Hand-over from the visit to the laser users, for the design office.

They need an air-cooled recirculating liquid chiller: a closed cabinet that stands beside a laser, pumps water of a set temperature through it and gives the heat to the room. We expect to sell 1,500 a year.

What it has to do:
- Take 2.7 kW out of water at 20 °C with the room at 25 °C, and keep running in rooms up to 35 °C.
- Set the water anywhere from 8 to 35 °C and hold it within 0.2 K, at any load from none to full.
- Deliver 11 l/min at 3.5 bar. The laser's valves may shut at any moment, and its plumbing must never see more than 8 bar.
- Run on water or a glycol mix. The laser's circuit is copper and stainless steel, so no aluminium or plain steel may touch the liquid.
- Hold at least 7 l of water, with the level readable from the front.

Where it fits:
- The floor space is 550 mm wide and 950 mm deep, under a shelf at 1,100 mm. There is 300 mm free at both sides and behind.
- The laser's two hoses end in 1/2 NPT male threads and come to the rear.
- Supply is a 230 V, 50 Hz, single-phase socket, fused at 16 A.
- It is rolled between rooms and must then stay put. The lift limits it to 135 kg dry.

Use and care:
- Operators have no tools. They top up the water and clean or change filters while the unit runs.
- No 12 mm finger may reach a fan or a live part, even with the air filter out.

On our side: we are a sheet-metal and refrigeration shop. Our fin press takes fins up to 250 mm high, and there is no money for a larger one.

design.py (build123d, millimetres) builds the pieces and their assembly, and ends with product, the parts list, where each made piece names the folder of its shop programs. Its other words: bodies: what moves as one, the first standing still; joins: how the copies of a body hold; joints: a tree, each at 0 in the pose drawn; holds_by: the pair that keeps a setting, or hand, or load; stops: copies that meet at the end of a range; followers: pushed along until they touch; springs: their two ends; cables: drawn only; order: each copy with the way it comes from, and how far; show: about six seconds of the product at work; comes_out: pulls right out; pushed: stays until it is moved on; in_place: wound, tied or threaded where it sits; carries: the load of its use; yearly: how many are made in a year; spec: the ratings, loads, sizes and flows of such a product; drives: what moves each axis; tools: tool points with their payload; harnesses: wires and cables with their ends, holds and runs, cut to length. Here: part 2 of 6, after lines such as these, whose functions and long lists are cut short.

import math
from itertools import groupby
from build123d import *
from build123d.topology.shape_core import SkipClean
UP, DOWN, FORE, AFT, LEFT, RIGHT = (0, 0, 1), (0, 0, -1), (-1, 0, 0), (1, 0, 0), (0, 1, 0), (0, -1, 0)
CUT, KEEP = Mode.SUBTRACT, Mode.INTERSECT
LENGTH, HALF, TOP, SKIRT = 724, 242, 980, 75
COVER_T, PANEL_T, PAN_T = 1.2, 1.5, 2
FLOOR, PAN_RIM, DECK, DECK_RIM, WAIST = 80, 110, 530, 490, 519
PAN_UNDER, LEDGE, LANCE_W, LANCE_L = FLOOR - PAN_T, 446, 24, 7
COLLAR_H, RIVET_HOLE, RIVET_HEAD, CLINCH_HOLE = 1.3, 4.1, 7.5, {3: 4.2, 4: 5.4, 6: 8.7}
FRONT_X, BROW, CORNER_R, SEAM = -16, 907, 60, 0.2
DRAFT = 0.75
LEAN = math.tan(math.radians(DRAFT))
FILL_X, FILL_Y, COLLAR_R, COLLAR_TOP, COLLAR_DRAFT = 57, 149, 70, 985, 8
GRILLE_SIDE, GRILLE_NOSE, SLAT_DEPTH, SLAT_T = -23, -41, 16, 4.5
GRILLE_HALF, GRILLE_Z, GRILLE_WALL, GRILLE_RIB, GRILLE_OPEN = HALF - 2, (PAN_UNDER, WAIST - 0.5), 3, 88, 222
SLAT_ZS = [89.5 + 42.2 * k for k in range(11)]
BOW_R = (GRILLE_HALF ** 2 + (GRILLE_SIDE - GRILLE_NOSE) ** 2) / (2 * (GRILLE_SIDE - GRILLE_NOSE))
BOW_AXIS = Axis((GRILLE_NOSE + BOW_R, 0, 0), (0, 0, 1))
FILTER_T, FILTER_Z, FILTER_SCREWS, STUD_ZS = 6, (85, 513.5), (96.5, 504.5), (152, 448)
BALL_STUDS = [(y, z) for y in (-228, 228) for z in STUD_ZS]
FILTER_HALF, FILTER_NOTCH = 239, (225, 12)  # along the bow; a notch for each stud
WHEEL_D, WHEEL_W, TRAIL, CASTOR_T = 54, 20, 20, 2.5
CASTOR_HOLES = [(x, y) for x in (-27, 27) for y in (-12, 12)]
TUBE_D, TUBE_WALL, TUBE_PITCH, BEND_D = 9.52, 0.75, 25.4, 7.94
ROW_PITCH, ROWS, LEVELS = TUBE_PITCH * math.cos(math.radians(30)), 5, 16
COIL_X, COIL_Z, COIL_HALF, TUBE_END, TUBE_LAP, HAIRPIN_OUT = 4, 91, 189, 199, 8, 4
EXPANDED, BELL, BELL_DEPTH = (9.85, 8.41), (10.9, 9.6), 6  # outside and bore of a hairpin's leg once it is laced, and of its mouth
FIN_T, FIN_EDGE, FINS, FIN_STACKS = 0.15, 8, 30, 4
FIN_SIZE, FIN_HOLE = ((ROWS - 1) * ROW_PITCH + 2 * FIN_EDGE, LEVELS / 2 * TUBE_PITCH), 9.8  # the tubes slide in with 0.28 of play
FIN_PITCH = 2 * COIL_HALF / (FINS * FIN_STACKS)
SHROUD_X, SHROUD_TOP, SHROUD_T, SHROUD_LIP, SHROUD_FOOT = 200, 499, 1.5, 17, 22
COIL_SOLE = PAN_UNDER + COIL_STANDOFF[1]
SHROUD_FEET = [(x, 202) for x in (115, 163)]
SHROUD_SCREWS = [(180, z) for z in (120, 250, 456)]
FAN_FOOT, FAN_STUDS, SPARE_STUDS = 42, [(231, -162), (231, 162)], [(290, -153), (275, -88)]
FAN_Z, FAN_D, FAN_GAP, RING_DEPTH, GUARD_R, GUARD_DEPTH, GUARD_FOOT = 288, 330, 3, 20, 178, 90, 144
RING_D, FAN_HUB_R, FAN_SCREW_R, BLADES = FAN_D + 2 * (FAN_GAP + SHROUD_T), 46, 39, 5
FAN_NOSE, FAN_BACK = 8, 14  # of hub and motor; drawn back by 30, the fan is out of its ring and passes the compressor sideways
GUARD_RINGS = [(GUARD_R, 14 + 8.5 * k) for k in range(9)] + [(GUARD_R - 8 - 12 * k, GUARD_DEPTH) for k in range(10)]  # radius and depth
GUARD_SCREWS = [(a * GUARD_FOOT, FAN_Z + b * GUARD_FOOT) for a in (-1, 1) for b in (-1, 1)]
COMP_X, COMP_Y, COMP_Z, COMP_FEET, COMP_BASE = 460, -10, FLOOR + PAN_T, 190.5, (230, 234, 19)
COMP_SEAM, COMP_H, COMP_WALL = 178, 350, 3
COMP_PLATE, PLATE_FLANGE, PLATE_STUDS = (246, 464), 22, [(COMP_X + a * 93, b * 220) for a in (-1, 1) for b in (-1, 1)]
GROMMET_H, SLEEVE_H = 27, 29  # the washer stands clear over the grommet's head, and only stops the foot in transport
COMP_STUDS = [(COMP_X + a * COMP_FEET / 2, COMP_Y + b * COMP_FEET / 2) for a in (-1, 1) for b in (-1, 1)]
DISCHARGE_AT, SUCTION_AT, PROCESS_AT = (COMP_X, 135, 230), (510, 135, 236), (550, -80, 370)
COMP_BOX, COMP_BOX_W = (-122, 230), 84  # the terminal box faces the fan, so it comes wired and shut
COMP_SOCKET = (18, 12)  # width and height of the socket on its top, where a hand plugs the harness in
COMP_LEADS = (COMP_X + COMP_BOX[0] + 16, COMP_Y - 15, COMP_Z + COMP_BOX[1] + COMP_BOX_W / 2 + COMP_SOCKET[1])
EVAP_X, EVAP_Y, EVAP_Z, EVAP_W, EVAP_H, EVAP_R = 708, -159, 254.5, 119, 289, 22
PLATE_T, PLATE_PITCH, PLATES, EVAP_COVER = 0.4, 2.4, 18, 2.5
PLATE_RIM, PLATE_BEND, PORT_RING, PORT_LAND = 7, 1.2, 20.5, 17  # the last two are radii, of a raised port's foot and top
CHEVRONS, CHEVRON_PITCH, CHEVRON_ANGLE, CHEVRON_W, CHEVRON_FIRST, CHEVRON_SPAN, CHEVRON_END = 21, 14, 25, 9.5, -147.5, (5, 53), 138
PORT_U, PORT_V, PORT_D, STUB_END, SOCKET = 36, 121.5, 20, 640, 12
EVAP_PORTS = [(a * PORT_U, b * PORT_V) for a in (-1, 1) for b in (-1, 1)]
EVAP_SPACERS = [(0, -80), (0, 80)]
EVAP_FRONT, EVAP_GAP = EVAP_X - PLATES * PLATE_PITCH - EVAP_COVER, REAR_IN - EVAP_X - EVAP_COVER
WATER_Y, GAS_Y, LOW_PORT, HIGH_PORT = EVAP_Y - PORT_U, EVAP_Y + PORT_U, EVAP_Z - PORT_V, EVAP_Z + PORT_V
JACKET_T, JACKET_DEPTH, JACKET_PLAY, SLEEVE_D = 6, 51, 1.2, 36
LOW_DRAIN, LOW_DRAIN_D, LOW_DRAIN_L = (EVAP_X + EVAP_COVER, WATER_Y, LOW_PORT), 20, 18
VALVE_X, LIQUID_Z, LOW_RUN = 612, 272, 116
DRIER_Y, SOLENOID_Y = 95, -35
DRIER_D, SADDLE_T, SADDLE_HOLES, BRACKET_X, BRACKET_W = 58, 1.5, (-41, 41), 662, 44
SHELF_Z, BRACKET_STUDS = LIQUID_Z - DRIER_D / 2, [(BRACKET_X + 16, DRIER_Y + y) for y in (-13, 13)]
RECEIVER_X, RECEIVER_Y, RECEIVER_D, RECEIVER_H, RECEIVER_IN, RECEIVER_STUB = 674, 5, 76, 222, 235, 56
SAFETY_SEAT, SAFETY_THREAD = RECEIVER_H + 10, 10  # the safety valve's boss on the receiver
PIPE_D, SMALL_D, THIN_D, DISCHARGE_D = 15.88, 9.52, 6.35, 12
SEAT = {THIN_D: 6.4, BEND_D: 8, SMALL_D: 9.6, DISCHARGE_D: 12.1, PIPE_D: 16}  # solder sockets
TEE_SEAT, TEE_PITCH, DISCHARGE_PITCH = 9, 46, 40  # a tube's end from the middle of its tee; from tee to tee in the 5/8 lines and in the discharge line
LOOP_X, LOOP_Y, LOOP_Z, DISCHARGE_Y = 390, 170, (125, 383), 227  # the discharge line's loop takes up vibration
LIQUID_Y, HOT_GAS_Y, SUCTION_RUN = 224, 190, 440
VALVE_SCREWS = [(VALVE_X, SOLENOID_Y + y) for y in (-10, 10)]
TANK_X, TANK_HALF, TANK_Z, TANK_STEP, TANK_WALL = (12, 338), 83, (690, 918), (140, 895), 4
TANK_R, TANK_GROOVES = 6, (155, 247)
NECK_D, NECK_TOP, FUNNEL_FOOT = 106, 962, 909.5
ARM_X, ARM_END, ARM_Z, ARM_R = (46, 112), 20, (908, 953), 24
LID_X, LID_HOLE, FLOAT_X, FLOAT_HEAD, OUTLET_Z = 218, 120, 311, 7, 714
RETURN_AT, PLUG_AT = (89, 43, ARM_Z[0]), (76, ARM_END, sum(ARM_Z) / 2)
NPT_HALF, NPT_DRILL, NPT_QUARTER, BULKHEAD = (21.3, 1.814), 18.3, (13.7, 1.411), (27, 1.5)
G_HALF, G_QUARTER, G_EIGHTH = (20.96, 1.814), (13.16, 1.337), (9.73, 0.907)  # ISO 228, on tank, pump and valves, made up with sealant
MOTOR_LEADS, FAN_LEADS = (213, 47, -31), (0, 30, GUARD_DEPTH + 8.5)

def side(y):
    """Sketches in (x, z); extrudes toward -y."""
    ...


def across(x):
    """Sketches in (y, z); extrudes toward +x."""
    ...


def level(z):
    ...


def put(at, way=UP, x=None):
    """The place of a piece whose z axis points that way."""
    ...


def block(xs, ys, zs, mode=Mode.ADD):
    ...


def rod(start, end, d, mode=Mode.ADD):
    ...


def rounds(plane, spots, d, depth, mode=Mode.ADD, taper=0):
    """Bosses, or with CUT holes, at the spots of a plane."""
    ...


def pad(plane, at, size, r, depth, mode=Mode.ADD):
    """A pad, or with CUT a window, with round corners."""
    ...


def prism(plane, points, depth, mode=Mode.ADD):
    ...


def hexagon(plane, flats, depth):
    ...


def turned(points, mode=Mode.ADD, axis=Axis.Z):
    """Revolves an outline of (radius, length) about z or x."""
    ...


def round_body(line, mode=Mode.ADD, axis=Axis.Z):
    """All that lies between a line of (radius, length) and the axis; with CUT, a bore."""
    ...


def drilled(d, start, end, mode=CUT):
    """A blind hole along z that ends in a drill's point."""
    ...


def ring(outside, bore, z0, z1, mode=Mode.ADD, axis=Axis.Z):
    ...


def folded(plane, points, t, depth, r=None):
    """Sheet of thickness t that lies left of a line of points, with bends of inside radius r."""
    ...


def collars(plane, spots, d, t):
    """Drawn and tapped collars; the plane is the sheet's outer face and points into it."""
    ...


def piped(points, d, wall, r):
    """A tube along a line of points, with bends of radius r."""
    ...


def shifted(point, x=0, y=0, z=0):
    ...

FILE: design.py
# ---------------------------------------------------------------- grille

def bow(front, half, back=0, curve=ThreePointArc):
    """The grille's plan: its bowed front moved back by front, out to half on each side."""
    corner = half + GRILLE_SIDE * LEAN
    end = BOW_AXIS.position.X - math.sqrt((BOW_R - front) ** 2 - corner ** 2)
    with BuildSketch() as plan:
        with BuildLine():
            arc = curve((end, corner), (GRILLE_NOSE + front, 0), (end, -corner))
            Polyline(arc @ 1, (back, -half), (back, half), arc @ 0)
        make_face()
        fillet(plan.vertices().group_by(Axis.X)[0], 8 - front)
    return plan.sketch


def bowed(section, half):
    """Swings a section of (depth behind the front, z) along the bow, out to half on each side."""
    angle = math.degrees(half / BOW_R)
    with BuildSketch(Plane.XZ) as shape:
        Polygon(*[(GRILLE_NOSE + depth, z) for depth, z in section], align=None)
    revolve(shape.sketch.rotate(BOW_AXIS, -angle), BOW_AXIS, 2 * angle)


def grille_body(inset):
    """The grille's outside, or with inset its hollow; the top falls and the bottom rises toward the front."""
    low, high = GRILLE_Z
    with BuildPart() as body:
        extrude(level(low) * bow(inset, GRILLE_HALF - inset), high - low)
        prism(side(HALF), [(0, low + inset), (0, high - inset), (FRONT_X, high - inset - 0.3), (GRILLE_NOSE - 3, SLAT_ZS[-1] + 1 - inset),
                           (GRILLE_NOSE - 3, low + 6 + inset)], 2 * HALF, KEEP)
    return body.part


def make_grille():
    first, last, root, tip = SLAT_ZS[0], SLAT_ZS[-1], SLAT_T / 2 - 0.4, SLAT_T / 2 - 0.8
    with BuildPart() as nose:
        extrude(bow(-2, HALF - 0.1, -GRILLE_WALL, Spline), SLAT_T / 2, both=True)
        fillet([e for e in nose.edges() if abs(e.center().Z) > 1 and e.center().X < -GRILLE_WALL - 1], 1.9)
        extrude(bow(GRILLE_WALL + 0.3, GRILLE_HALF - 1), SLAT_T, both=True, mode=CUT)
    with BuildPart() as blade:
        bowed([(1, -root), (SLAT_DEPTH, -tip), (SLAT_DEPTH, tip), (1, root)], GRILLE_OPEN + 8)
    with BuildPart() as ribs:
        x = BOW_AXIS.position.X - math.sqrt(BOW_R ** 2 - GRILLE_RIB ** 2)
        flank = [(x - 1, tip), (x + GRILLE_WALL, root), (x + SLAT_DEPTH - 0.5, tip)]
        prism(level(first), [(u, GRILLE_RIB + s * v) for s in (-1, 1) for u, v in flank[::-s]], last - first)
        mirror(about=Plane.XZ)
    with BuildPart() as grille:
        add(grille_body(0))
        add(grille_body(GRILLE_WALL), mode=CUT)
        block((-60, -10), (-GRILLE_OPEN, GRILLE_OPEN), (first, last - 2), CUT)
        for s in (-1, 1):
            block((-GRILLE_WALL, 0), (s * (GRILLE_HALF - 1), s * HALF), (GRILLE_Z[0] + 0.5, GRILLE_Z[1] - 0.5))
        with Locations(*[(0, 0, z) for z in SLAT_ZS]):
            add(nose.part)
        with Locations(*[(0, 0, z) for z in SLAT_ZS[1:-1]]):
            add(blade.part)
        add(ribs.part)
        # Bosses for the filter's screws and the ball studs
        seat, spots = across(GRILLE_NOSE + SLAT_DEPTH - 0.1), [(0, z) for z in FILTER_SCREWS]
        rounds(across(GRILLE_NOSE + 0.5), spots, 14, GRILLE_WALL)
        rounds(seat, spots, 6, GRILLE_WALL - SLAT_DEPTH, taper=-1)
        rounds(seat, spots, 2.4, -12, CUT, taper=0.5)
        rounds(across(-2), BALL_STUDS, 8, -20.5, taper=-DRAFT)
        rounds(across(-2), BALL_STUDS, 3.3, -18, CUT, taper=0.5)
    return grille.part


def make_air_filter():
    back, (root, width) = SLAT_DEPTH + FILTER_T, FILTER_NOTCH
    edges = [FILTER_Z[0], *[z + s * width / 2 for z in STUD_ZS for s in (-1, 1)], FILTER_Z[1]]
    with BuildPart() as mat:
        for (z0, z1), half in [(FILTER_Z, root), *[(span, FILTER_HALF) for span in zip(edges[::2], edges[1::2])]]:
            bowed([(SLAT_DEPTH, z0), (back, z0), (back, z1), (SLAT_DEPTH, z1)], half)
        rounds(across(0), [(0, z) for z in FILTER_SCREWS], FILTER_T, GRILLE_NOSE, CUT)
    return mat.part


def make_ball_stud():
    with BuildPart() as stud:
        turned([(0, -9), (2, -9), (2, 0), (4, 0), (4, 1), (1.8, 1), (1.8, 8), (0, 8)])
        with Locations((0, 0, 9.3)):
            Sphere(3)
    return stud.part


def make_stud_catch():
    with BuildPart() as catch:
        turned([(4.2, -0.8), (6.5, -0.8), (6.5, 0), (5, 0), (5, PANEL_T), (5.5, PANEL_T), (3.5, 6), (4.2, 8), (3.5, 8), (2.7, 6), (4.2, PANEL_T)])
    return catch.part


# ---------------------------------------------------------------- castors (origin on the floor)

def castor_plate():
    pad(level(PAN_UNDER), (0, 0), (70, 46), 6, -CASTOR_T)
    rounds(level(PAN_UNDER), CASTOR_HOLES, 6.6, -CASTOR_T, CUT)


def castor_legs(top, trail):
    for y in (WHEEL_W / 2 + 1 + CASTOR_T, -WHEEL_W / 2 - 1):
        with BuildSketch(side(y)) as leg:
            Polygon((-17, top), (trail - 7, WHEEL_D / 2 - 4), (trail + 8, WHEEL_D / 2), (17, top), align=None)
            with Locations((trail, WHEEL_D / 2)):
                Circle(8.5)
        extrude(leg.sketch, CASTOR_T, dir=RIGHT)
    rod((trail, -WHEEL_W / 2 - 6, WHEEL_D / 2), (trail, WHEEL_W / 2 + 6, WHEEL_D / 2), 8)


def make_swivel_plate():
    with BuildPart() as plate:
        castor_plate()
        turned([(0, 63), (7, 63), (7, 65), (5, 65), (5, 70), (19, 70), (19, PAN_UNDER - CASTOR_T), (0, PAN_UNDER - CASTOR_T)])
    return plate.part


def make_swivel_fork():
    with BuildPart() as fork:
        ring(43, 10.1, 65.1, 69.95)
        castor_legs(66, TRAIL)
        rod((TRAIL, -WHEEL_W / 2 - 6, WHEEL_D / 2), (TRAIL, -WHEEL_W / 2 - 9, WHEEL_D / 2), 13)
    return fork.part


def make_brake_pedal():
    with BuildPart() as pedal:
        prism(side(0), [(-24, 10), (-8, -8), (8, -8), (30, 10), (30, 14), (-24, 14)], 2.3)
        for xs in ((-24, -12), (16, 30)):
            block(xs, (-14, 0), (12, 14))
        rounds(side(0), [(0, 0)], 8.1, 3, CUT)
    return pedal.part


def make_rigid_fork():
    with BuildPart() as fork:
        castor_plate()
        castor_legs(PAN_UNDER - CASTOR_T, 0)
    return fork.part


def make_wheel():
    with BuildPart() as wheel:
        r, w = WHEEL_D / 2, WHEEL_W / 2
        turned([(4.05, 0), (r, 0), (r, w - 3), (r - 3, w), (r - 7, w), (r - 8, w - 3), (9, w - 3), (8, w + 0.8), (4.05, w + 0.8)])
        mirror(about=Plane.XY)
    return wheel.part


# ---------------------------------------------------------------- condenser and fan

def tube_at(row, k, y=0):
    return (COIL_X + FIN_EDGE + row * ROW_PITCH, y, COIL_Z + (k + 0.75 - row % 2 / 2) * TUBE_PITCH)


def spanning(a, b, y):
    """The place of a U that joins tubes a and b, each (row, level)."""
    a, b = Vector(tube_at(*a, y)), Vector(tube_at(*b, y))
    return put((a + b) / 2, LEFT, b - a)


# The refrigerant's two ways through the tubes, one above the other and against the air: down the rear rows
UPPER_CIRCUIT = [(4, 15), *[(row, k) for k in range(14, 8, -1) for row in (4, 3)], (4, 8), (4, 7), (3, 8), (2, 8), (1, 8),
                 *[(row, k) for k in range(9, 15) for row in (1, 2)], (3, 15), (2, 15), (1, 15), *[(0, k) for k in range(15, 6, -1)]]
LOWER_CIRCUIT = [(3, 7), *[(row, k) for k in range(6, -1, -1) for row in (4, 3)], *[(2, k) for k in range(6)], (1, 6), (2, 6), (2, 7), (1, 7), (0, 6),
                 *[(row, k) for k in range(5, -1, -1) for row in (0, 1)]]
TUBES = UPPER_CIRCUIT + LOWER_CIRCUIT
HAIRPINS, RETURN_BENDS = list(zip(TUBES[::2], TUBES[1::2])), [ends for tubes in (UPPER_CIRCUIT, LOWER_CIRCUIT) for ends in zip(tubes[1::2], tubes[2::2])]
HAIRPIN, RETURN_BEND = (TUBE_D, TUBE_WALL, COIL_HALF + HAIRPIN_OUT + TUBE_END, -1), (TUBE_D, TUBE_WALL, BELL_DEPTH + 1, 1)


def u_tube(d, wall, legs, way):
    r = TUBE_PITCH / 2
    with BuildPart() as tube:
        with BuildLine(Plane.XZ):
            Line((-r, -way * legs), (-r, 0))
            ThreePointArc((-r, 0), (0, way * r), (r, 0))
            Line((r, 0), (r, -way * legs))
        with BuildSketch(level(-way * legs)):
            with Locations((-r, 0)):
                Circle(d / 2)
                Circle(d / 2 - wall, mode=CUT)
        sweep()
    return tube.part


def make_hairpin():
    """As it sits in the coil: a bullet has widened both legs into fins and end plates, and a punch has belled their mouths."""
    d, wall, legs, way = HAIRPIN
    stations = [((d, d - 2 * wall), 1), (EXPANDED, 2), (EXPANDED, legs - BELL_DEPTH - 2), (BELL, legs - BELL_DEPTH), (BELL, legs)]
    with BuildPart() as leg:
        turned([(outside / 2, z) for (outside, _), z in stations] + [(bore / 2, z) for (_, bore), z in stations[::-1]])
    with BuildPart() as hairpin:
        add(u_tube(d, wall, stations[0][1], way))
        with GridLocations(TUBE_PITCH, 0, 2, 1):
            add(leg.part)
    return hairpin.part


def make_return_bend():
    return u_tube(*RETURN_BEND)


FIN_HOLES = [shifted(tube_at(row, k), -COIL_X, 0, -COIL_Z)[::2] for row in range(ROWS) for k in range(LEVELS // 2)]


def make_fin_stack():
    """Half as high as the coil, which is more than the fin press takes"""
    with BuildPart() as fin:
        Box(*FIN_SIZE, FIN_T, align=Align.MIN)
        rounds(Plane.XY, FIN_HOLES, FIN_HOLE + 2 * FIN_T, FIN_PITCH)
        rounds(Plane.XY, FIN_HOLES, FIN_HOLE, FIN_PITCH, CUT)
    with BuildPart() as stack:
        with Locations(*[(0, 0, k * FIN_PITCH) for k in range(FINS)]):
            add(fin.part)
    return stack.part


def coil_end_plate():
    outer, rear, relief = COIL_HALF + SHROUD_T, SHROUD_X - SHROUD_T, 2 * SHROUD_T + 0.5
    with BuildPart() as plate:
        folded(level(COIL_SOLE + relief), [(rear, COIL_HALF - SHROUD_LIP), (rear, outer), (COIL_X, outer)], SHROUD_T, SHROUD_TOP - COIL_SOLE - relief)
        block((rear - relief, rear), (0, outer), (SHROUD_TOP - relief, SHROUD_TOP), CUT)
        folded(across(COIL_X), [(COIL_HALF, COIL_SOLE + 10), (COIL_HALF, COIL_SOLE), (COIL_HALF + SHROUD_FOOT, COIL_SOLE)], SHROUD_T, rear - relief - COIL_X)
        rounds(side(outer), [tube_at(*tube)[::2] for tube in TUBES], FIN_HOLE, SHROUD_T, CUT)
        rounds(level(COIL_SOLE), SHROUD_FEET, 4.5, SHROUD_T, CUT)
        collars(Plane((rear, 0, 0), LEFT, FORE), [(y, -z) for y, z in SHROUD_SCREWS], 4, SHROUD_T)
    return plate.part


def make_left_end_plate():
    with BuildPart() as plate:
        add(coil_end_plate())
        with Locations(LINE_POSTS[0]):
            Hole(2.25, SHROUD_T)
    return plate.part


def make_right_end_plate():
    with BuildPart() as plate:
        add(coil_end_plate())
        mirror(about=Plane.XZ, mode=Mode.REPLACE)
    return plate.part


def make_fan_plate():
    half, roof, face = COIL_HALF + SHROUD_T, SHROUD_TOP + SHROUD_T, across(SHROUD_X)
    with BuildPart() as plate:
        folded(side(half), [(SHROUD_X + FAN_FOOT, FLOOR + SHROUD_T), (SHROUD_X, FLOOR + SHROUD_T), (SHROUD_X, roof), (COIL_X, roof)], SHROUD_T, 2 * half)
        rounds(face, [(0, FAN_Z)], RING_D, -SHROUD_T, CUT)
        rounds(level(FLOOR), FAN_STUDS, 6, SHROUD_T, CUT)
        rounds(face, [(s * y, z) for y, z in SHROUD_SCREWS for s in (-1, 1)], 4.5, -SHROUD_T, CUT)
        rounds(face, GUARD_SCREWS, CLINCH_HOLE[6], -SHROUD_T, CUT)
    return plate.part


def make_fan_ring():
    with BuildPart() as hoop:
        ring(RING_D, RING_D - 2 * SHROUD_T, -SHROUD_T, RING_DEPTH - SHROUD_T)
    return hoop.part


def make_fan_guard():
    wire, arm, foot = 2.5, 5, GUARD_FOOT * math.sqrt(2)
    r, z = GUARD_R + 2.7, GUARD_DEPTH + 2.7
    with BuildPart() as leg:
        piped([(foot - 5, 0, arm / 2 + 0.5), (r, 0, arm / 2 + 0.5), (r, 0, z), (50, 0, z)], arm, 0, 6)
        rounds(Plane.XY, [(foot, 0)], 17, arm + 1)
        rounds(Plane.XY, [(foot, 0)], 6.6, arm + 1, CUT)
    with BuildPart() as stay:
        piped([(r - 1, 0, 10), (r - 1, 0, z - 1), (105, 0, z - 1)], 3, 0, 6)
    with BuildPart() as guard, SkipClean():
        for radius, depth in GUARD_RINGS:
            with Locations((0, 0, depth)):
                Torus(radius, wire / 2, rotation=(0, 0, 20))
        with PolarLocations(0, 4, 45):
            add(leg.part)
        with PolarLocations(0, 4):
            add(stay.part)
        with BuildSketch(level(GUARD_DEPTH)):
            Circle(56)
            Circle(31, mode=CUT)
            with PolarLocations(FAN_SCREW_R, 4):
                Circle(2.25, mode=CUT)
        extrude(amount=2)
    return guard.part


def make_fan_motor():
    with BuildPart() as motor:
        turned([(0, 10), (6, 10), (6, 66), (FAN_HUB_R, 66), (FAN_HUB_R, GUARD_DEPTH), (30, GUARD_DEPTH), (28, GUARD_DEPTH + FAN_BACK), (0, GUARD_DEPTH + FAN_BACK)])
        with Locations((0, 0, GUARD_DEPTH)), PolarLocations(FAN_SCREW_R, 4):
            Hole(2, 10)
        rod(shifted(FAN_LEADS, y=-10), FAN_LEADS, 10)  # bushing of the leads
    return motor.part


def make_fan_rotor():
    with BuildPart() as blade:
        for r, chord, pitch, sweep_back in ((36, 62, 42, 0), (100, 100, 29, 8), (FAN_D / 2, 132, 22, 28)):
            with BuildSketch(across(r)):
                with Locations((sweep_back, 18)):
                    Rectangle(chord, 2, rotation=pitch)
        loft()
        rounds(level(-30), [(0, 0)], FAN_D, 100, KEEP)
    with BuildPart() as rotor:
        turned([(0, -FAN_NOSE), (FAN_HUB_R - 3, -FAN_NOSE), (FAN_HUB_R, 3 - FAN_NOSE), (FAN_HUB_R, 65.9), (6.03, 65.9), (6.03, 9.9), (0, 9.9)])
        with PolarLocations(0, BLADES):
            add(blade.part)
    return rotor.part


# ---------------------------------------------------------------- compressor

def oval_shell(grow, z0, z1, taper, edge, mode=Mode.ADD):
    """A drawn half of the compressor's shell, from its rim to its rounded end."""
    with BuildPart(mode=Mode.PRIVATE) as shell:
        with BuildSketch(level(z0)) as oval:
            with Locations((110, 0)):
                Circle(190 + grow)
            with Locations((-110, 0)):
                Circle(190 + grow, mode=KEEP)
            fillet(oval.vertices().filter_by(lambda v: abs(v.Y) > 100), 68 + grow)
        extrude(amount=abs(z1 - z0), dir=UP if z1 > z0 else DOWN, taper=taper)
        fillet(shell.edges().filter_by_position(Axis.Z, z1 - 1, z1 + 1), edge)
    add(shell.part, mode=mode)


def compressor_works(discharge):
    """Motor, crankcase and two cylinders on their four springs, and the tube from the head to the discharge stub"""
    rounds(level(COMP_BASE[2] + 1), [(x, y) for x in (-32, 32) for y in (-42, 42)], 16, 56)
    turned([(34, 52), (42, 52), (42, 75), (63, 75), (63, 160), (52, 160), (52, 182), (34, 182)])
    round_body([(6, 30), (11, 60), (11, 75), (32, 75), (32, 160), (20, 160), (20, 182), (58, 182), (58, 194), (38, 200), (38, 295), (18, 302), (18, 320)])
    for z in (222, 270):
        rod((0, 0, z), (0, 72, z), 46)
    pad(side(92), (0, 246), (60, 106), 14, 22)
    piped([(0, 81, 200), (0, 81, discharge[2]), shifted(discharge, y=-20)], DISCHARGE_D - 2, 0, 16)


def make_compressor():
    def own(point):
        return shifted(point, -COMP_X, -COMP_Y, -COMP_Z)

    discharge, suction, process = own(DISCHARGE_AT), own(SUCTION_AT), own(PROCESS_AT)
    *size, under = COMP_BASE
    with BuildPart() as unit:
        # Two drawn oval shells, with a welded girth seam
        oval_shell(5, COMP_SEAM - 14, COMP_SEAM + 12, 0, 2.5)
        for inset, mode in ((0, Mode.ADD), (COMP_WALL, CUT)):
            oval_shell(-inset, COMP_SEAM, under + inset, 3.5, 24 - inset, mode)
            oval_shell(2 - inset, COMP_SEAM, COMP_H - inset, 0, 44 - inset, mode)
        compressor_works(discharge)
        # Pressed base with a down-turned rim and a bead toward each foot
        with BuildPart() as base:
            pad(level(under - 10), (0, 0), size, 18, 13)
            fillet(base.edges().group_by(Axis.Z)[-1], 4)
            pad(level(under - 10), (0, 0), [length - 5 for length in size], 15.5, 10, CUT)
            with BuildSketch(level(under + 3)):
                with PolarLocations(90, 4, 45):
                    SlotOverall(52, 14)
            extrude(amount=3, taper=45)
            rounds(level(under), [(x - COMP_X, y - COMP_Y) for x, y in COMP_STUDS], 20, 3, CUT)
        pad(across(COMP_BOX[0]), (0, COMP_BOX[1]), (COMP_BOX_W, COMP_BOX_W), 8, 50)
        pad(Plane(own(COMP_LEADS)), (0, 0), (COMP_SOCKET[0], COMP_SOCKET[0]), 1, -COMP_SOCKET[1])
        pad(Plane(own(COMP_LEADS)), (0, 0), (13.4, 13.4), 0.2, -11, CUT)  # Mega-Fit 2x2
        rod(shifted(discharge, y=-35), discharge, DISCHARGE_D + 3)
        rod(shifted(discharge, y=-TUBE_LAP), discharge, SEAT[DISCHARGE_D], CUT)
        rod(shifted(suction, y=-75, z=-36), shifted(suction, y=-25, z=-36), PIPE_D, CUT)
        piped([shifted(suction, y=-75, z=-36), shifted(suction, z=-36), suction], PIPE_D + 3, 2.5, 18)
        rod(shifted(suction, z=-SOCKET), suction, SEAT[PIPE_D], CUT)
        rod(shifted(process, x=-40), process, THIN_D + 3)
        rod(shifted(process, x=-TUBE_LAP), process, SEAT[THIN_D], CUT)
    return unit.part


def make_compressor_plate():
    """A channel that carries the compressor across to the pan's sides."""
    x, y = (size / 2 for size in COMP_PLATE)
    with BuildPart() as plate:
        folded(side(y), [(-x, PLATE_FLANGE), (-x, 0), (x, 0), (x, PLATE_FLANGE)], PAN_T, 2 * y)
        rounds(Plane.XY, [(x - COMP_X, y) for x, y in COMP_STUDS], 8, PAN_T, CUT)
        rounds(Plane.XY, [(x - COMP_X, y) for x, y in PLATE_STUDS], 6, PAN_T, CUT)
    return plate.part


def make_compressor_grommet():
    """Its head is pulled through the foot, which then lies in rubber above and below."""
    under, over = COMP_BASE[2], COMP_BASE[2] + COMP_WALL
    with BuildPart() as grommet:
        turned([(5.5, 0), (16, 0), (16, 7), (13, 9.5), (16, 12), (16, under), (10, under), (10, over), (12.5, over), (12.5, over + 2), (9.5, GROMMET_H), (5.5, GROMMET_H)])
    return grommet.part


def make_grommet_sleeve():
    with BuildPart() as sleeve:
        ring(11, 8.4, 0, SLEEVE_H)
    return sleeve.part


# ---------------------------------------------------------------- plate evaporator (stacked along z from the back cover)

def evaporator_at(z=0, u=0, v=0):
    return put((EVAP_X - z, EVAP_Y + u, EVAP_Z + v), FORE)


def in_field(spot):
    """Whether a ridge has room there, beside the rim and the ports; those on the -u side are raised."""
    u, v = abs(spot.X), abs(spot.Y)
    room = math.dist((u, v), (PORT_U, PORT_V)) - (PORT_RING if spot.X < 0 else PORT_LAND)
    return room >= CHEVRON_SPAN[0] and v <= (CHEVRON_END if u < PORT_U else PORT_V)


def chevron_ridges(s):
    """Both ends of each ridge on one side. The ridges run on between the ports, so that no flat field is over 11 across."""
    rise, (inner, outer) = math.tan(math.radians(CHEVRON_ANGLE)), CHEVRON_SPAN
    lines = [[Vector(s * u, CHEVRON_FIRST + k * CHEVRON_PITCH + u * rise) for u in range(inner, outer + 1)] for k in range(CHEVRONS)]
    runs = [list(run) for line in lines for has_room, run in groupby(line, in_field) if has_room]
    return [(run[0], run[-1]) for run in runs]


def plate_form(t):
    """All that lies over a plate's underside, or with t over its top: a dish, less the chevrons and raised ports."""
    flare = math.asin(PLATE_T / PLATE_PITCH)
    inset = t / math.cos(flare) - t * math.tan(flare)
    with BuildPart() as form:
        with BuildSketch(level(t)):
            RectangleRounded(EVAP_W - 2 * inset, EVAP_H - 2 * inset, EVAP_R - inset)
        extrude(amount=PLATE_RIM, taper=-math.degrees(flare))
        fillet(form.edges().group_by(Axis.Z)[0], PLATE_BEND + PLATE_T - t)
        with BuildSketch(level(t)):
            with Locations(*EVAP_PORTS[:2]):
                Circle(PORT_RING)
            for s in (-1, 1):
                for start, end in chevron_ridges(s):
                    with Locations((start + end) / 2):
                        SlotCenterToCenter((end - start).length, CHEVRON_W, rotation=s * CHEVRON_ANGLE) if start != end else Circle(CHEVRON_W / 2)
        extrude(amount=PLATE_PITCH - PLATE_T, taper=60, mode=CUT)
    return form.part


def make_channel_plate():
    """Each plate lies end for end on the last, so that its raised ports shut every second channel to one fluid."""
    with BuildPart() as plate:
        add(plate_form(0))
        add(plate_form(PLATE_T), mode=CUT)
        rounds(Plane.XY, EVAP_PORTS, PORT_D, PLATE_PITCH, CUT)
    return plate.part


def make_evaporator_back():
    with BuildPart() as back:
        pad(Plane.XY, (0, 0), (EVAP_W, EVAP_H), EVAP_R, EVAP_COVER)
        rounds(Plane.XY, [EVAP_PORTS[1]], 10, EVAP_COVER, CUT)
    return back.part

def make_evaporator_front():
    with BuildPart() as front:
        pad(Plane.XY, (0, 0), (EVAP_W - 0.1, EVAP_H - 0.1), EVAP_R, EVAP_COVER)
        rounds(Plane.XY, EVAP_PORTS, PORT_D, EVAP_COVER, CUT)
    return front.part


STUB_D, STUB_BORE, STUB_H, STUB_SPIGOT = 22, 14, EVAP_FRONT - STUB_END, PORT_D - 0.1
STUB_OUTSIDE = [(STUB_D / 2 - 0.5, STUB_H), (STUB_D / 2, STUB_H - 0.5), (STUB_D / 2, 5), (12.5, 3.5), (12.5, 0)]
STUB_SOCKET = [(SEAT[PIPE_D] / 2 + 0.5, STUB_H), (SEAT[PIPE_D] / 2, STUB_H - 0.5), (SEAT[PIPE_D] / 2, STUB_H - SOCKET)]
SPACER_D, M5, M8 = 14, (5, 0.8), (8, 1.25)


def make_evaporator_stub():
    with BuildPart() as stub:
        round_body(STUB_OUTSIDE)
        rod((0, 0, 0), (0, 0, -EVAP_COVER), STUB_SPIGOT)
        Hole(STUB_BORE / 2)
        round_body(STUB_SOCKET, CUT)
    return stub.part


def make_evaporator_spacer():
    with BuildPart() as spacer:
        ring(SPACER_D, M5[0], 0, EVAP_GAP)
    return spacer.part


def make_evaporator_drain():
    """It stands behind the lower water port, the circuit's lowest point, and reaches out through the rear panel."""
    with BuildPart() as boss:
        ring(LOW_DRAIN_D, G_QUARTER[0], 0, LOW_DRAIN_L)  # G1/4
    return boss.part


def jacket(grow, depth, mode=Mode.ADD):
    pad(Plane.XY, (0, 0), [size + 2 * (JACKET_PLAY + grow) for size in (EVAP_W, EVAP_H)], EVAP_R + JACKET_PLAY + grow, depth, mode)


def make_jacket_band():
    with BuildPart() as band:
        jacket(JACKET_T, JACKET_DEPTH)
        jacket(0, JACKET_DEPTH, CUT)
        block((-SEAM, SEAM), (0, EVAP_H), (0, JACKET_DEPTH), CUT)  # the strip's ends meet underneath
    return band.part


def make_jacket_front():
    with BuildPart() as front:
        jacket(JACKET_T, JACKET_T)
        rounds(Plane.XY, EVAP_PORTS, STUB_D - 0.6, JACKET_T, CUT)
        for u, v in EVAP_PORTS:  # slots pass over the stubs once the pipes are brazed in
            block((u, 2 * u), (v - JACKET_T / 2, v + JACKET_T / 2), (0, JACKET_T), CUT)
    return front.part


def make_jacket_back():
    with BuildPart() as back:
        jacket(JACKET_T, EVAP_GAP)
        rounds(Plane.XY, EVAP_SPACERS, SPACER_D, EVAP_GAP, CUT)
        rounds(Plane.XY, [EVAP_PORTS[1]], LOW_DRAIN_D, EVAP_GAP, CUT)
    return back.part


# ---------------------------------------------------------------- refrigerant valves (z along the flow) and lines

def sockets(half, d, bore):
    rod((0, 0, -half), (0, 0, half), bore, CUT)
    for s in (-1, 1):
        rod((0, 0, s * half), (0, 0, s * (half - TUBE_LAP)), SEAT[d], CUT)


VALVE_IN, VALVE_OUT, GLASS_HALF, DRIER_HALF, SOLENOID_HALF, ELBOW_LEG, ELBOW_SPIGOT = 33, 38, 35, 75, 32, 28, 30
SOLENOID_COIL, SOLENOID_BODY, SOLENOID_TAPPED, SWITCH_L = (17, 57), 14, 9, 58
VALVE_BLOCK = (30, 40, LOW_RUN - SOLENOID_BODY - FLOOR)


def make_expansion_valve():
    with BuildPart() as valve:
        rod((-14, 0, 0), (24, 0, 0), 22)
        turned([(0, -26), (8, -26), (21, -22), (22, -19), (21, -17), (8, -13), (0, -13)], axis=Axis.X)
        rod((0, 0, 0), (0, VALVE_IN, 0), 11)
        rod((0, 0, 0), (0, 0, -VALVE_OUT), 19)
        rod((0, -2, 0), (0, VALVE_IN, 0), 5, CUT)
        rod((0, VALVE_IN - TUBE_LAP, 0), (0, VALVE_IN, 0), SEAT[BEND_D], CUT)
        rod((0, 0, 4), (0, 0, -VALVE_OUT), 8, CUT)
        rod((0, 0, SOCKET - VALVE_OUT), (0, 0, -VALVE_OUT), SEAT[PIPE_D], CUT)
    return valve.part


def make_sight_glass():
    with BuildPart() as glass:
        Cylinder(5.5, 2 * GLASS_HALF)
        Box(20, 22, 30)
        rod((0, 0, 0), (-18, 0, 0), 21)
        sockets(GLASS_HALF, BEND_D, 6)
    return glass.part


def make_filter_drier():
    with BuildPart() as drier:
        Cylinder(DRIER_D / 2, 104)
        fillet(drier.edges().filter_by(GeomType.CIRCLE), 15)
        Cylinder(5.5, 2 * DRIER_HALF)
        sockets(DRIER_HALF, BEND_D, 6)
    return drier.part


def make_drier_bracket():
    under = SHELF_Z - PANEL_T
    with BuildPart() as bracket:
        folded(side(DRIER_Y + BRACKET_W / 2), [(2 * VALVE_X - BRACKET_X, under), (BRACKET_X, under), (BRACKET_X, FLOOR), (BRACKET_X + 26, FLOOR)], PANEL_T, BRACKET_W)
        rounds(level(FLOOR), BRACKET_STUDS, 6, PANEL_T, CUT)
        collars(Plane((VALVE_X, DRIER_Y, SHELF_Z), AFT, DOWN), [(x, 0) for x in SADDLE_HOLES], 4, PANEL_T)
    return bracket.part


def make_drier_saddle():
    r = DRIER_D / 2
    with BuildPart() as saddle:
        with BuildSketch(Plane.XZ):
            Rectangle(2 * SADDLE_HOLES[1] + 14, SADDLE_T, align=(Align.CENTER, Align.MIN))
            for grow, mode in ((SADDLE_T, Mode.ADD), (0, CUT)):
                Rectangle(DRIER_D + 2 * grow, r, align=(Align.CENTER, Align.MIN), mode=mode)
                with Locations((0, r)):
                    Circle(r + grow, mode=mode)
            Rectangle(2 * DRIER_D, r, align=(Align.CENTER, Align.MAX), mode=CUT)
        extrude(amount=10, both=True)
        rounds(Plane.XY, [(x, 0) for x in SADDLE_HOLES], 4.5, SADDLE_T, CUT)
    return saddle.part


def make_liquid_receiver():
    r, wall, ports = RECEIVER_D / 2, 2, (RECEIVER_IN - FLOOR, LIQUID_Z - FLOOR)
    with BuildPart() as receiver:
        for inset, mode in ((0, Mode.ADD), (wall, CUT)):
            with BuildPart(mode=mode) as shell:
                rod((0, 0, inset), (0, 0, RECEIVER_H - inset), RECEIVER_D - 2 * inset)
                fillet(shell.edges().filter_by(GeomType.CIRCLE), 20 - inset)
        rod((0, 0, 0), (0, 0, -12), 8)
        for z in ports:
            rod((0, r - wall, z), (0, RECEIVER_STUB, z), 11)
            rod((0, r - 2 * wall, z), (0, RECEIVER_STUB, z), 6, CUT)
            rod((0, RECEIVER_STUB - TUBE_LAP, z), (0, RECEIVER_STUB, z), SEAT[BEND_D], CUT)
        piped([(0, r - wall, ports[1]), (0, 0, ports[1]), (0, 0, 12)], 8, 1, 16)  # the outlet's dip tube
        rod((0, 0, RECEIVER_H), (0, 0, SAFETY_SEAT), 22)
        rod((0, 0, RECEIVER_H - wall), (0, 0, SAFETY_SEAT), NPT_QUARTER[0], CUT)  # 1/4 NPT
    return receiver.part


def make_safety_valve():
    """It backs the high-pressure switch, and blows off below the high side's 38 bar."""
    with BuildPart() as valve:
        round_body([(NPT_QUARTER[0] / 2, -SAFETY_THREAD), (NPT_QUARTER[0] / 2, 0), (9, 0), (9, 48), (7, 50)])
        hexagon(Plane.XY, 19, 14)
        drilled(6, -SAFETY_THREAD, 8)
        rod((-9, 0, 24), (9, 0, 24), 6, CUT)
    return valve.part


def make_solenoid_valve():
    """One shuts the liquid off ahead of the expansion valve, the other lets hot gas in behind it; pulsed in turn, they match any load down to none."""
    with BuildPart() as valve:
        Cylinder(5.5, 2 * SOLENOID_HALF)
        block((-11, 11), (-11, SOLENOID_BODY), (-16, 16))
        rounds(side(SOLENOID_BODY), [(0, y - SOLENOID_Y) for _, y in VALVE_SCREWS], M4[0], SOLENOID_TAPPED, CUT)
        rod((0, 0, 0), (0, -62, 0), 13)
        pad(side(-SOLENOID_COIL[0]), (4, 0), (44, 34), 6, SOLENOID_COIL[1] - SOLENOID_COIL[0])
        sockets(SOLENOID_HALF, BEND_D, 5)
    return valve.part


def make_valve_block():
    with BuildPart() as base:
        Box(*VALVE_BLOCK, align=(Align.CENTER, Align.CENTER, Align.MIN))
        with Locations(*[(0, y - SOLENOID_Y) for _, y in VALVE_SCREWS]):
            Hole(2.25)
    return base.part


def tee(near, far, branch):
    """A wrought solder tee for tubes of these diameters: its run along z, its branch along x."""
    legs = [(Vector(way), d, SOCKET if d == PIPE_D else TUBE_LAP) for way, d in ((DOWN, near), (UP, far), (AFT, branch))]
    with BuildPart() as fitting:
        body = max(near, far, branch)
        Cylinder(SEAT[body] / 2 + 1.2, 2 * TEE_SEAT)
        for way, d, lap in legs:
            rod((0, 0, 0), way * (TEE_SEAT + lap), SEAT[d] + 2)
        Cylinder(body / 2 - 0.8, 2 * TEE_SEAT - 3, mode=CUT)
        for way, d, lap in legs:
            rod((0, 0, 0), way * TEE_SEAT, d - 2, CUT)
            rod(way * TEE_SEAT, way * (TEE_SEAT + lap), SEAT[d], CUT)
    return fitting.part


def in_tee(at, way):
    """Where the tube ends that leaves a tee that way."""
    return tuple(Vector(at) + Vector(way) * TEE_SEAT)


def make_pressure_switch():
    with BuildPart() as switch:
        turned([(2, 0), (THIN_D / 2, 0), (THIN_D / 2, 26), (13, 28), (13, 36), (11, 36), (11, SWITCH_L), (0, SWITCH_L), (0, 24), (2, 24)])
    return switch.part


def make_service_port():
    with BuildPart() as port:  # 1/4 SAE flare, with its cap
        turned([(2, 0), (THIN_D / 2, 0), (THIN_D / 2, 30), (5.5, 30), (5.5, 44), (7, 44), (7, 54), (0, 54), (0, 28), (2, 28)])
        hexagon(level(30), 12, 6)
    return port.part


def make_suction_elbow():
    with BuildPart() as elbow:
        piped([(ELBOW_SPIGOT, 0, 0), (0, 0, 0), (0, 0, ELBOW_LEG - SOCKET)], PIPE_D, 1, 14)
        turned([(PIPE_D / 2 - 0.5, ELBOW_LEG - SOCKET - 1.5), (9, ELBOW_LEG - SOCKET - 1), (9, ELBOW_LEG), (SEAT[PIPE_D] / 2, ELBOW_LEG),
                (SEAT[PIPE_D] / 2, ELBOW_LEG - SOCKET), (PIPE_D / 2 - 0.5, ELBOW_LEG - SOCKET)])
    return elbow.part


SUCTION_ELBOW, RECEIVER_SEAT = (STUB_END + SOCKET - ELBOW_SPIGOT, GAS_Y, HIGH_PORT), RECEIVER_Y + RECEIVER_STUB - TUBE_LAP
NIPPLE_GAP = SOLENOID_Y - SOLENOID_HALF - GAS_Y - VALVE_IN  # between two fittings of the liquid line
GLASS_Y = RECEIVER_Y + RECEIVER_STUB + NIPPLE_GAP + GLASS_HALF
NIPPLE_SPOTS = [(VALVE_X, GAS_Y + VALVE_IN), (VALVE_X, SOLENOID_Y + SOLENOID_HALF), (RECEIVER_X, RECEIVER_Y + RECEIVER_STUB)]
# Tees: the middle, and the way of the branch. Those of the discharge line lie beyond its loop, next to the clip
SWITCH_TAP, HIGH_TAP, HOT_GAS_TAP = [((295 - k * DISCHARGE_PITCH, DISCHARGE_Y, LOOP_Z[1]), way) for k, way in enumerate((Vector(0, -1, 1).normalized(), UP, DOWN))]
LOW_TAP, LOW_SWITCH_TAP = [((*SUCTION_AT[:2], 365 - k * TEE_PITCH), LEFT) for k in (0, 1)]
FEED_TAP = ((VALVE_X, GAS_Y, LIQUID_Z - VALVE_OUT + SOCKET + TEE_SEAT - TEE_PITCH), LEFT)
COIL_IN, COIL_OUT = (148, DISCHARGE_Y, LOOP_Z[1]), (165, LIQUID_Y, LOW_RUN)


def coil_leg(tube, y, *points):
    return ([tube_at(*tube, TUBE_END - BELL_DEPTH), tube_at(*tube, y), *points], TUBE_D, TUBE_WALL, 16)


def straight(length, d, wall):
    return ([(0, 0, 0), (0, 0, length)], d, wall, 0)


# Each line: its points, outside diameter, wall and bend radius
DISCHARGE_LINE = ([shifted(DISCHARGE_AT, y=-TUBE_LAP), (COMP_X, LOOP_Y, DISCHARGE_AT[2]), (COMP_X, LOOP_Y, LOOP_Z[0]), *[(LOOP_X, LOOP_Y, z) for z in LOOP_Z],
                   shifted(SWITCH_TAP[0], x=45), in_tee(SWITCH_TAP[0], AFT)], DISCHARGE_D, 1.2, 20)
DISCHARGE_NIPPLE, DISCHARGE_PIPE = [straight(apart - 2 * TEE_SEAT, *DISCHARGE_LINE[1:3]) for apart in (DISCHARGE_PITCH, HOT_GAS_TAP[0][0] - COIL_IN[0])]
UPPER_INLET = coil_leg(UPPER_CIRCUIT[0], DISCHARGE_Y, (*COIL_IN[:2], tube_at(*UPPER_CIRCUIT[0])[2]), in_tee(COIL_IN, UP))
LOWER_INLET = coil_leg(LOWER_CIRCUIT[0], DISCHARGE_Y, (*COIL_IN[:2], tube_at(*LOWER_CIRCUIT[0])[2]), in_tee(COIL_IN, DOWN))
UPPER_OUTLET = coil_leg(UPPER_CIRCUIT[-1], DISCHARGE_Y, shifted(COIL_OUT, z=36), in_tee(COIL_OUT, UP))
LOWER_OUTLET = coil_leg(LOWER_CIRCUIT[-1], LIQUID_Y, shifted(tube_at(*LOWER_CIRCUIT[-1], LIQUID_Y), x=74), shifted(COIL_OUT, x=-30), in_tee(COIL_OUT, FORE))
LIQUID_LINE = ([in_tee(COIL_OUT, AFT), (VALVE_X, LIQUID_Y, LOW_RUN), (VALVE_X, LIQUID_Y, RECEIVER_IN), (RECEIVER_X, 150, RECEIVER_IN), (RECEIVER_X, RECEIVER_SEAT, RECEIVER_IN)], BEND_D, 0.8, 16)
RECEIVER_LINE = ([(RECEIVER_X, GLASS_Y + GLASS_HALF - TUBE_LAP, LIQUID_Z), (RECEIVER_X, 210, LIQUID_Z), (VALVE_X, 210, LIQUID_Z), (VALVE_X, DRIER_Y + DRIER_HALF - TUBE_LAP, LIQUID_Z)],
                 *LIQUID_LINE[1:])
HOT_GAS_LINE = ([in_tee(*HOT_GAS_TAP), (*HOT_GAS_TAP[0][:2], 220), (HOT_GAS_TAP[0][0], HOT_GAS_Y, LOW_RUN), (VALVE_X, HOT_GAS_Y, LOW_RUN),
                 (VALVE_X, SOLENOID_Y + SOLENOID_HALF - TUBE_LAP, LOW_RUN)], *LIQUID_LINE[1:])
HOT_GAS_NIPPLE = ([in_tee(*FEED_TAP), shifted(FEED_TAP[0], y=36), (VALVE_X, GAS_Y + 36, LOW_RUN), (VALVE_X, SOLENOID_Y - SOLENOID_HALF + TUBE_LAP, LOW_RUN)], *HOT_GAS_LINE[1:])
FEED_LINE = ([(STUB_END + SOCKET, GAS_Y, LOW_PORT), (VALVE_X, GAS_Y, LOW_PORT), in_tee(FEED_TAP[0], DOWN)], PIPE_D, 1, 24)
# Three long legs at right angles let the compressor rock on its grommets
SUCTION_LINE = ([shifted(SUCTION_ELBOW, z=ELBOW_LEG - SOCKET), (*SUCTION_ELBOW[:2], SUCTION_RUN), (SUCTION_ELBOW[0], SUCTION_AT[1], SUCTION_RUN), (*SUCTION_AT[:2], SUCTION_RUN),
                 in_tee(LOW_TAP[0], UP)], PIPE_D, 1, 24)
SUCTION_TAIL, CLOSE_NIPPLE = straight(LOW_SWITCH_TAP[0][2] - TEE_SEAT - SUCTION_AT[2] + SOCKET, PIPE_D, 1), straight(TEE_PITCH - 2 * TEE_SEAT, PIPE_D, 1)
PROCESS_TUBE = ([shifted(PROCESS_AT, x=-TUBE_LAP), shifted(PROCESS_AT, x=24), (567, -150, 420), (541, -150, 224)], THIN_D, 0.8, 13)
LIQUID_NIPPLE = ([(0, 0, -TUBE_LAP), (0, 0, NIPPLE_GAP + TUBE_LAP)], BEND_D, 0.8, 0)

BULB_D, BULB_L, STRAP_T = 9.5, 60, 0.4
FROST_HEAD, FROST_FOOT, FROST_W = 20, 12, 8
FROST_AT = shifted(SUCTION_LINE[0][1], y=36)
BULB_AT = shifted(FROST_AT, x=-(PIPE_D + BULB_D) / 2, y=14)  # beside the line, clear of the oil on its floor


def make_suction_sensor():
    """A moulded thermistor with a saddle, and a slot for its strap; its head stands out of the tape."""
    with BuildPart() as sensor:
        Box(FROST_HEAD, FROST_W, 12, align=(Align.MIN, Align.CENTER, Align.CENTER))
        Hole(PIPE_D / 2)
        with Locations((FROST_FOOT + 0.5, 0)):
            Box(1, FROST_W, 5.4, mode=CUT)
    return sensor.part


def make_sensor_strap():
    with BuildPart() as strap:
        with BuildSketch():
            for grow, mode in ((STRAP_T, Mode.ADD), (0, CUT)):
                Circle(PIPE_D / 2 + grow, mode=mode)
                Rectangle(FROST_FOOT + grow, FROST_W + 2 * grow, align=(Align.MIN, Align.CENTER), mode=mode)
        extrude(amount=2.5, both=True)
    return strap.part


def make_valve_bulb():
    with BuildPart() as bulb:
        rod((0, 0, 0), (0, 0, BULB_L), BULB_D)
        fillet(bulb.edges().filter_by(GeomType.CIRCLE), 3)
    return bulb.part


def make_bulb_strap():
    with BuildPart() as strap:
        with BuildSketch():
            for grow, mode in ((STRAP_T, Mode.ADD), (0, CUT)):
                with BuildSketch(mode=mode):
                    Circle(BULB_D / 2 + grow)
                    with Locations(((PIPE_D + BULB_D) / 2, 0)):
                        Circle(PIPE_D / 2 + grow)
                    Rectangle(BULB_D, BULB_D - 0.5 + 2 * grow, align=(Align.MIN, Align.CENTER))
        extrude(amount=5, both=True)
    return strap.part


def line_of(line):
    with BuildPart() as tube:
        piped(*line)
    return tube.part


def make_discharge_line():
    return line_of(DISCHARGE_LINE)


def make_discharge_nipple():
    return line_of(DISCHARGE_NIPPLE)


def make_discharge_pipe():
    return line_of(DISCHARGE_PIPE)


def make_upper_inlet_leg():
    return line_of(UPPER_INLET)


def make_lower_inlet_leg():
    return line_of(LOWER_INLET)


def make_upper_outlet_leg():
    return line_of(UPPER_OUTLET)


def make_lower_outlet_leg():
    return line_of(LOWER_OUTLET)


def make_liquid_line():
    return line_of(LIQUID_LINE)


def make_receiver_line():
    return line_of(RECEIVER_LINE)


def make_hot_gas_line():
    return line_of(HOT_GAS_LINE)


def make_feed_line():
    return line_of(FEED_LINE)


def make_suction_line():
    return line_of(SUCTION_LINE)


def make_suction_tail():
    return line_of(SUCTION_TAIL)


def make_close_nipple():
    return line_of(CLOSE_NIPPLE)


def make_process_tube():
    return line_of(PROCESS_TUBE)


def make_tube_cap():
    with BuildPart() as cap:
        turned([(0, 0), (SEAT[THIN_D] / 2, 0), (SEAT[THIN_D] / 2, -TUBE_LAP), (4.2, -TUBE_LAP), (4.2, 0), (3, 1.2), (0, 1.2)])
    return cap.part


def make_liquid_nipple():
    return line_of(LIQUID_NIPPLE)


def make_hot_gas_nipple():
    return line_of(HOT_GAS_NIPPLE)


def tape_over_tee(at, way, branch=THIN_D):
    """The room of an upright 5/8 tee under the tape, and a hole for its branch."""
    rod(shifted(at, z=-TEE_SEAT - SOCKET), shifted(at, z=TEE_SEAT + SOCKET), SEAT[PIPE_D] + 2.6, CUT)
    rod(at, Vector(at) + Vector(way) * SLEEVE_D, SEAT[branch] + 2.2, CUT)


def make_suction_sleeve():
    start, *corners, _ = SUCTION_LINE[0]
    with BuildPart() as sleeve:
        rod(BULB_AT, shifted(BULB_AT, y=BULB_L + 8), BULB_D + 14)
        rod(*corners[:2], PIPE_D + 4, CUT)
        piped([shifted(start, z=SOCKET + 1), *corners, shifted(SUCTION_AT, z=1)], 32, 8, SUCTION_LINE[3])
        with Locations(put(shifted(BULB_AT, x=1, y=BULB_L / 2 - 1), LEFT)):
            Box(BULB_D + 3, BULB_D + 1, BULB_L + 4, mode=CUT)  # the bulb lies under the tape
        with Locations(shifted(FROST_AT, x=FROST_HEAD / 2)):
            Box(FROST_HEAD, 12.4, 8.4, mode=CUT)
        for tap in (LOW_TAP, LOW_SWITCH_TAP):
            tape_over_tee(*tap)
    return sleeve.part


def make_feed_sleeve():
    """It covers the expansion valve's body too, and leaves its head bare."""
    (_, corner, _), valve = FEED_LINE[0], (VALVE_X, GAS_Y, LIQUID_Z)
    with BuildPart() as sleeve:
        piped([(STUB_END - 0.2, GAS_Y, LOW_PORT), corner, shifted(valve, z=-VALVE_OUT)], SLEEVE_D, (SLEEVE_D - PIPE_D) / 2, FEED_LINE[3])
        rod(shifted(valve, z=-VALVE_OUT), valve, SLEEVE_D - 8)
        rod(shifted(valve, x=-12.5), shifted(valve, x=30), SLEEVE_D)
        rod(shifted(valve, x=-12.5), shifted(valve, x=-30), 50, CUT)
        for way, d in (((-14, 0, 0), 22.4), ((24.2, 0, 0), 22.4), ((0, VALVE_IN, 0), 11.4), ((0, 0, -VALVE_OUT), 19.4)):
            rod(valve, shifted(valve, *way), d, CUT)
        tape_over_tee(*FEED_TAP, BEND_D)
    return sleeve.part


def make_stub_sleeve():
    with BuildPart() as sleeve:
        ring(SLEEVE_D, STUB_D, 0, EVAP_X + EVAP_COVER - JACKET_DEPTH - JACKET_T - STUB_END)
    return sleeve.part


# ---------------------------------------------------------------- tank

def tank_body(over=0):
    """The tank's outside; the neck ends so far over its rim."""
    (step_x, step_z), r = TANK_STEP, NECK_D / 2
    with BuildPart() as body:
        with BuildSketch(level(TANK_Z[0])) as plan:
            with Locations((sum(TANK_X) / 2, FILL_Y)):
                Rectangle(TANK_X[1] - TANK_X[0], 2 * TANK_HALF)
            fillet(plan.vertices().group_by(Axis.X)[0], 60)
            fillet(plan.vertices().group_by(Axis.X)[-1], 12)
        extrude(amount=TANK_Z[1] - TANK_Z[0])
        with BuildSketch(side(HALF)) as profile:
            Polygon((0, TANK_Z[0]), (LENGTH, TANK_Z[0]), (LENGTH, TANK_Z[1]), (step_x, TANK_Z[1]), TANK_STEP, (0, step_z), align=None)
            fillet(profile.vertices().group_by(Axis.X)[1], TANK_R + 2)
        extrude(amount=HALF, mode=KEEP)
        walls = body.faces().filter_by(lambda face: abs(face.normal_at().Z) < 0.01 and face.bounding_box().min.Z < step_z)
        fillet([e for e in walls.edges() if e.bounding_box().size.Z < TANK_HALF], TANK_R)
        # Two grooves stiffen each side
        with BuildPart(mode=CUT) as grooves:
            rounds(level(TANK_Z[0] - 1), [(x, FILL_Y + s * (TANK_HALF + 5)) for x in TANK_GROOVES for s in (-1, 1)], 18, 200)
            fillet(grooves.edges().group_by(Axis.Z)[-1], 8)
        # The neck swells over the front wall, and carries the return arm
        with BuildPart():
            with Locations(Location((FILL_X, FILL_Y, step_z - 20), (0, 0, 45))):
                Cylinder(r, NECK_TOP + over - step_z + 20, align=(Align.CENTER, Align.CENTER, Align.MIN))
            split(bisect_by=Plane((FILL_X - r, FILL_Y, step_z + 4), z_dir=(10, 0, 9)))
        with BuildPart() as arm:
            block(ARM_X, (ARM_END, FILL_Y), ARM_Z)
            fillet(arm.edges().filter_by(Axis.Y).group_by(Axis.Z)[-1], ARM_R)
            fillet(arm.edges().filter_by(Axis.Y).group_by(Axis.Z)[0] + arm.faces().filter_by(Axis.Y).edges(), TANK_R)
    return body.part


TANK_PORTS = [((TANK_X[1], FILL_Y, OUTLET_Z), AFT), (RETURN_AT, DOWN), (PLUG_AT, RIGHT), ((FLOAT_X, FILL_Y, TANK_Z[1]), UP)]
BOSS_H, BOSS_HOLE, M6 = 4, 30, (6, 1)
FOOT_D, FOOT_HOLE, FOOT_H, INSERT_D, INSERT_L, INSERT_HEAD = 30, 16, 14, 9, 11, (14, 1)
FUNNEL_INLET, FUNNEL_INLET_Z, FUNNEL_TURN = 25, PLUG_AT[2] - NECK_TOP, 22
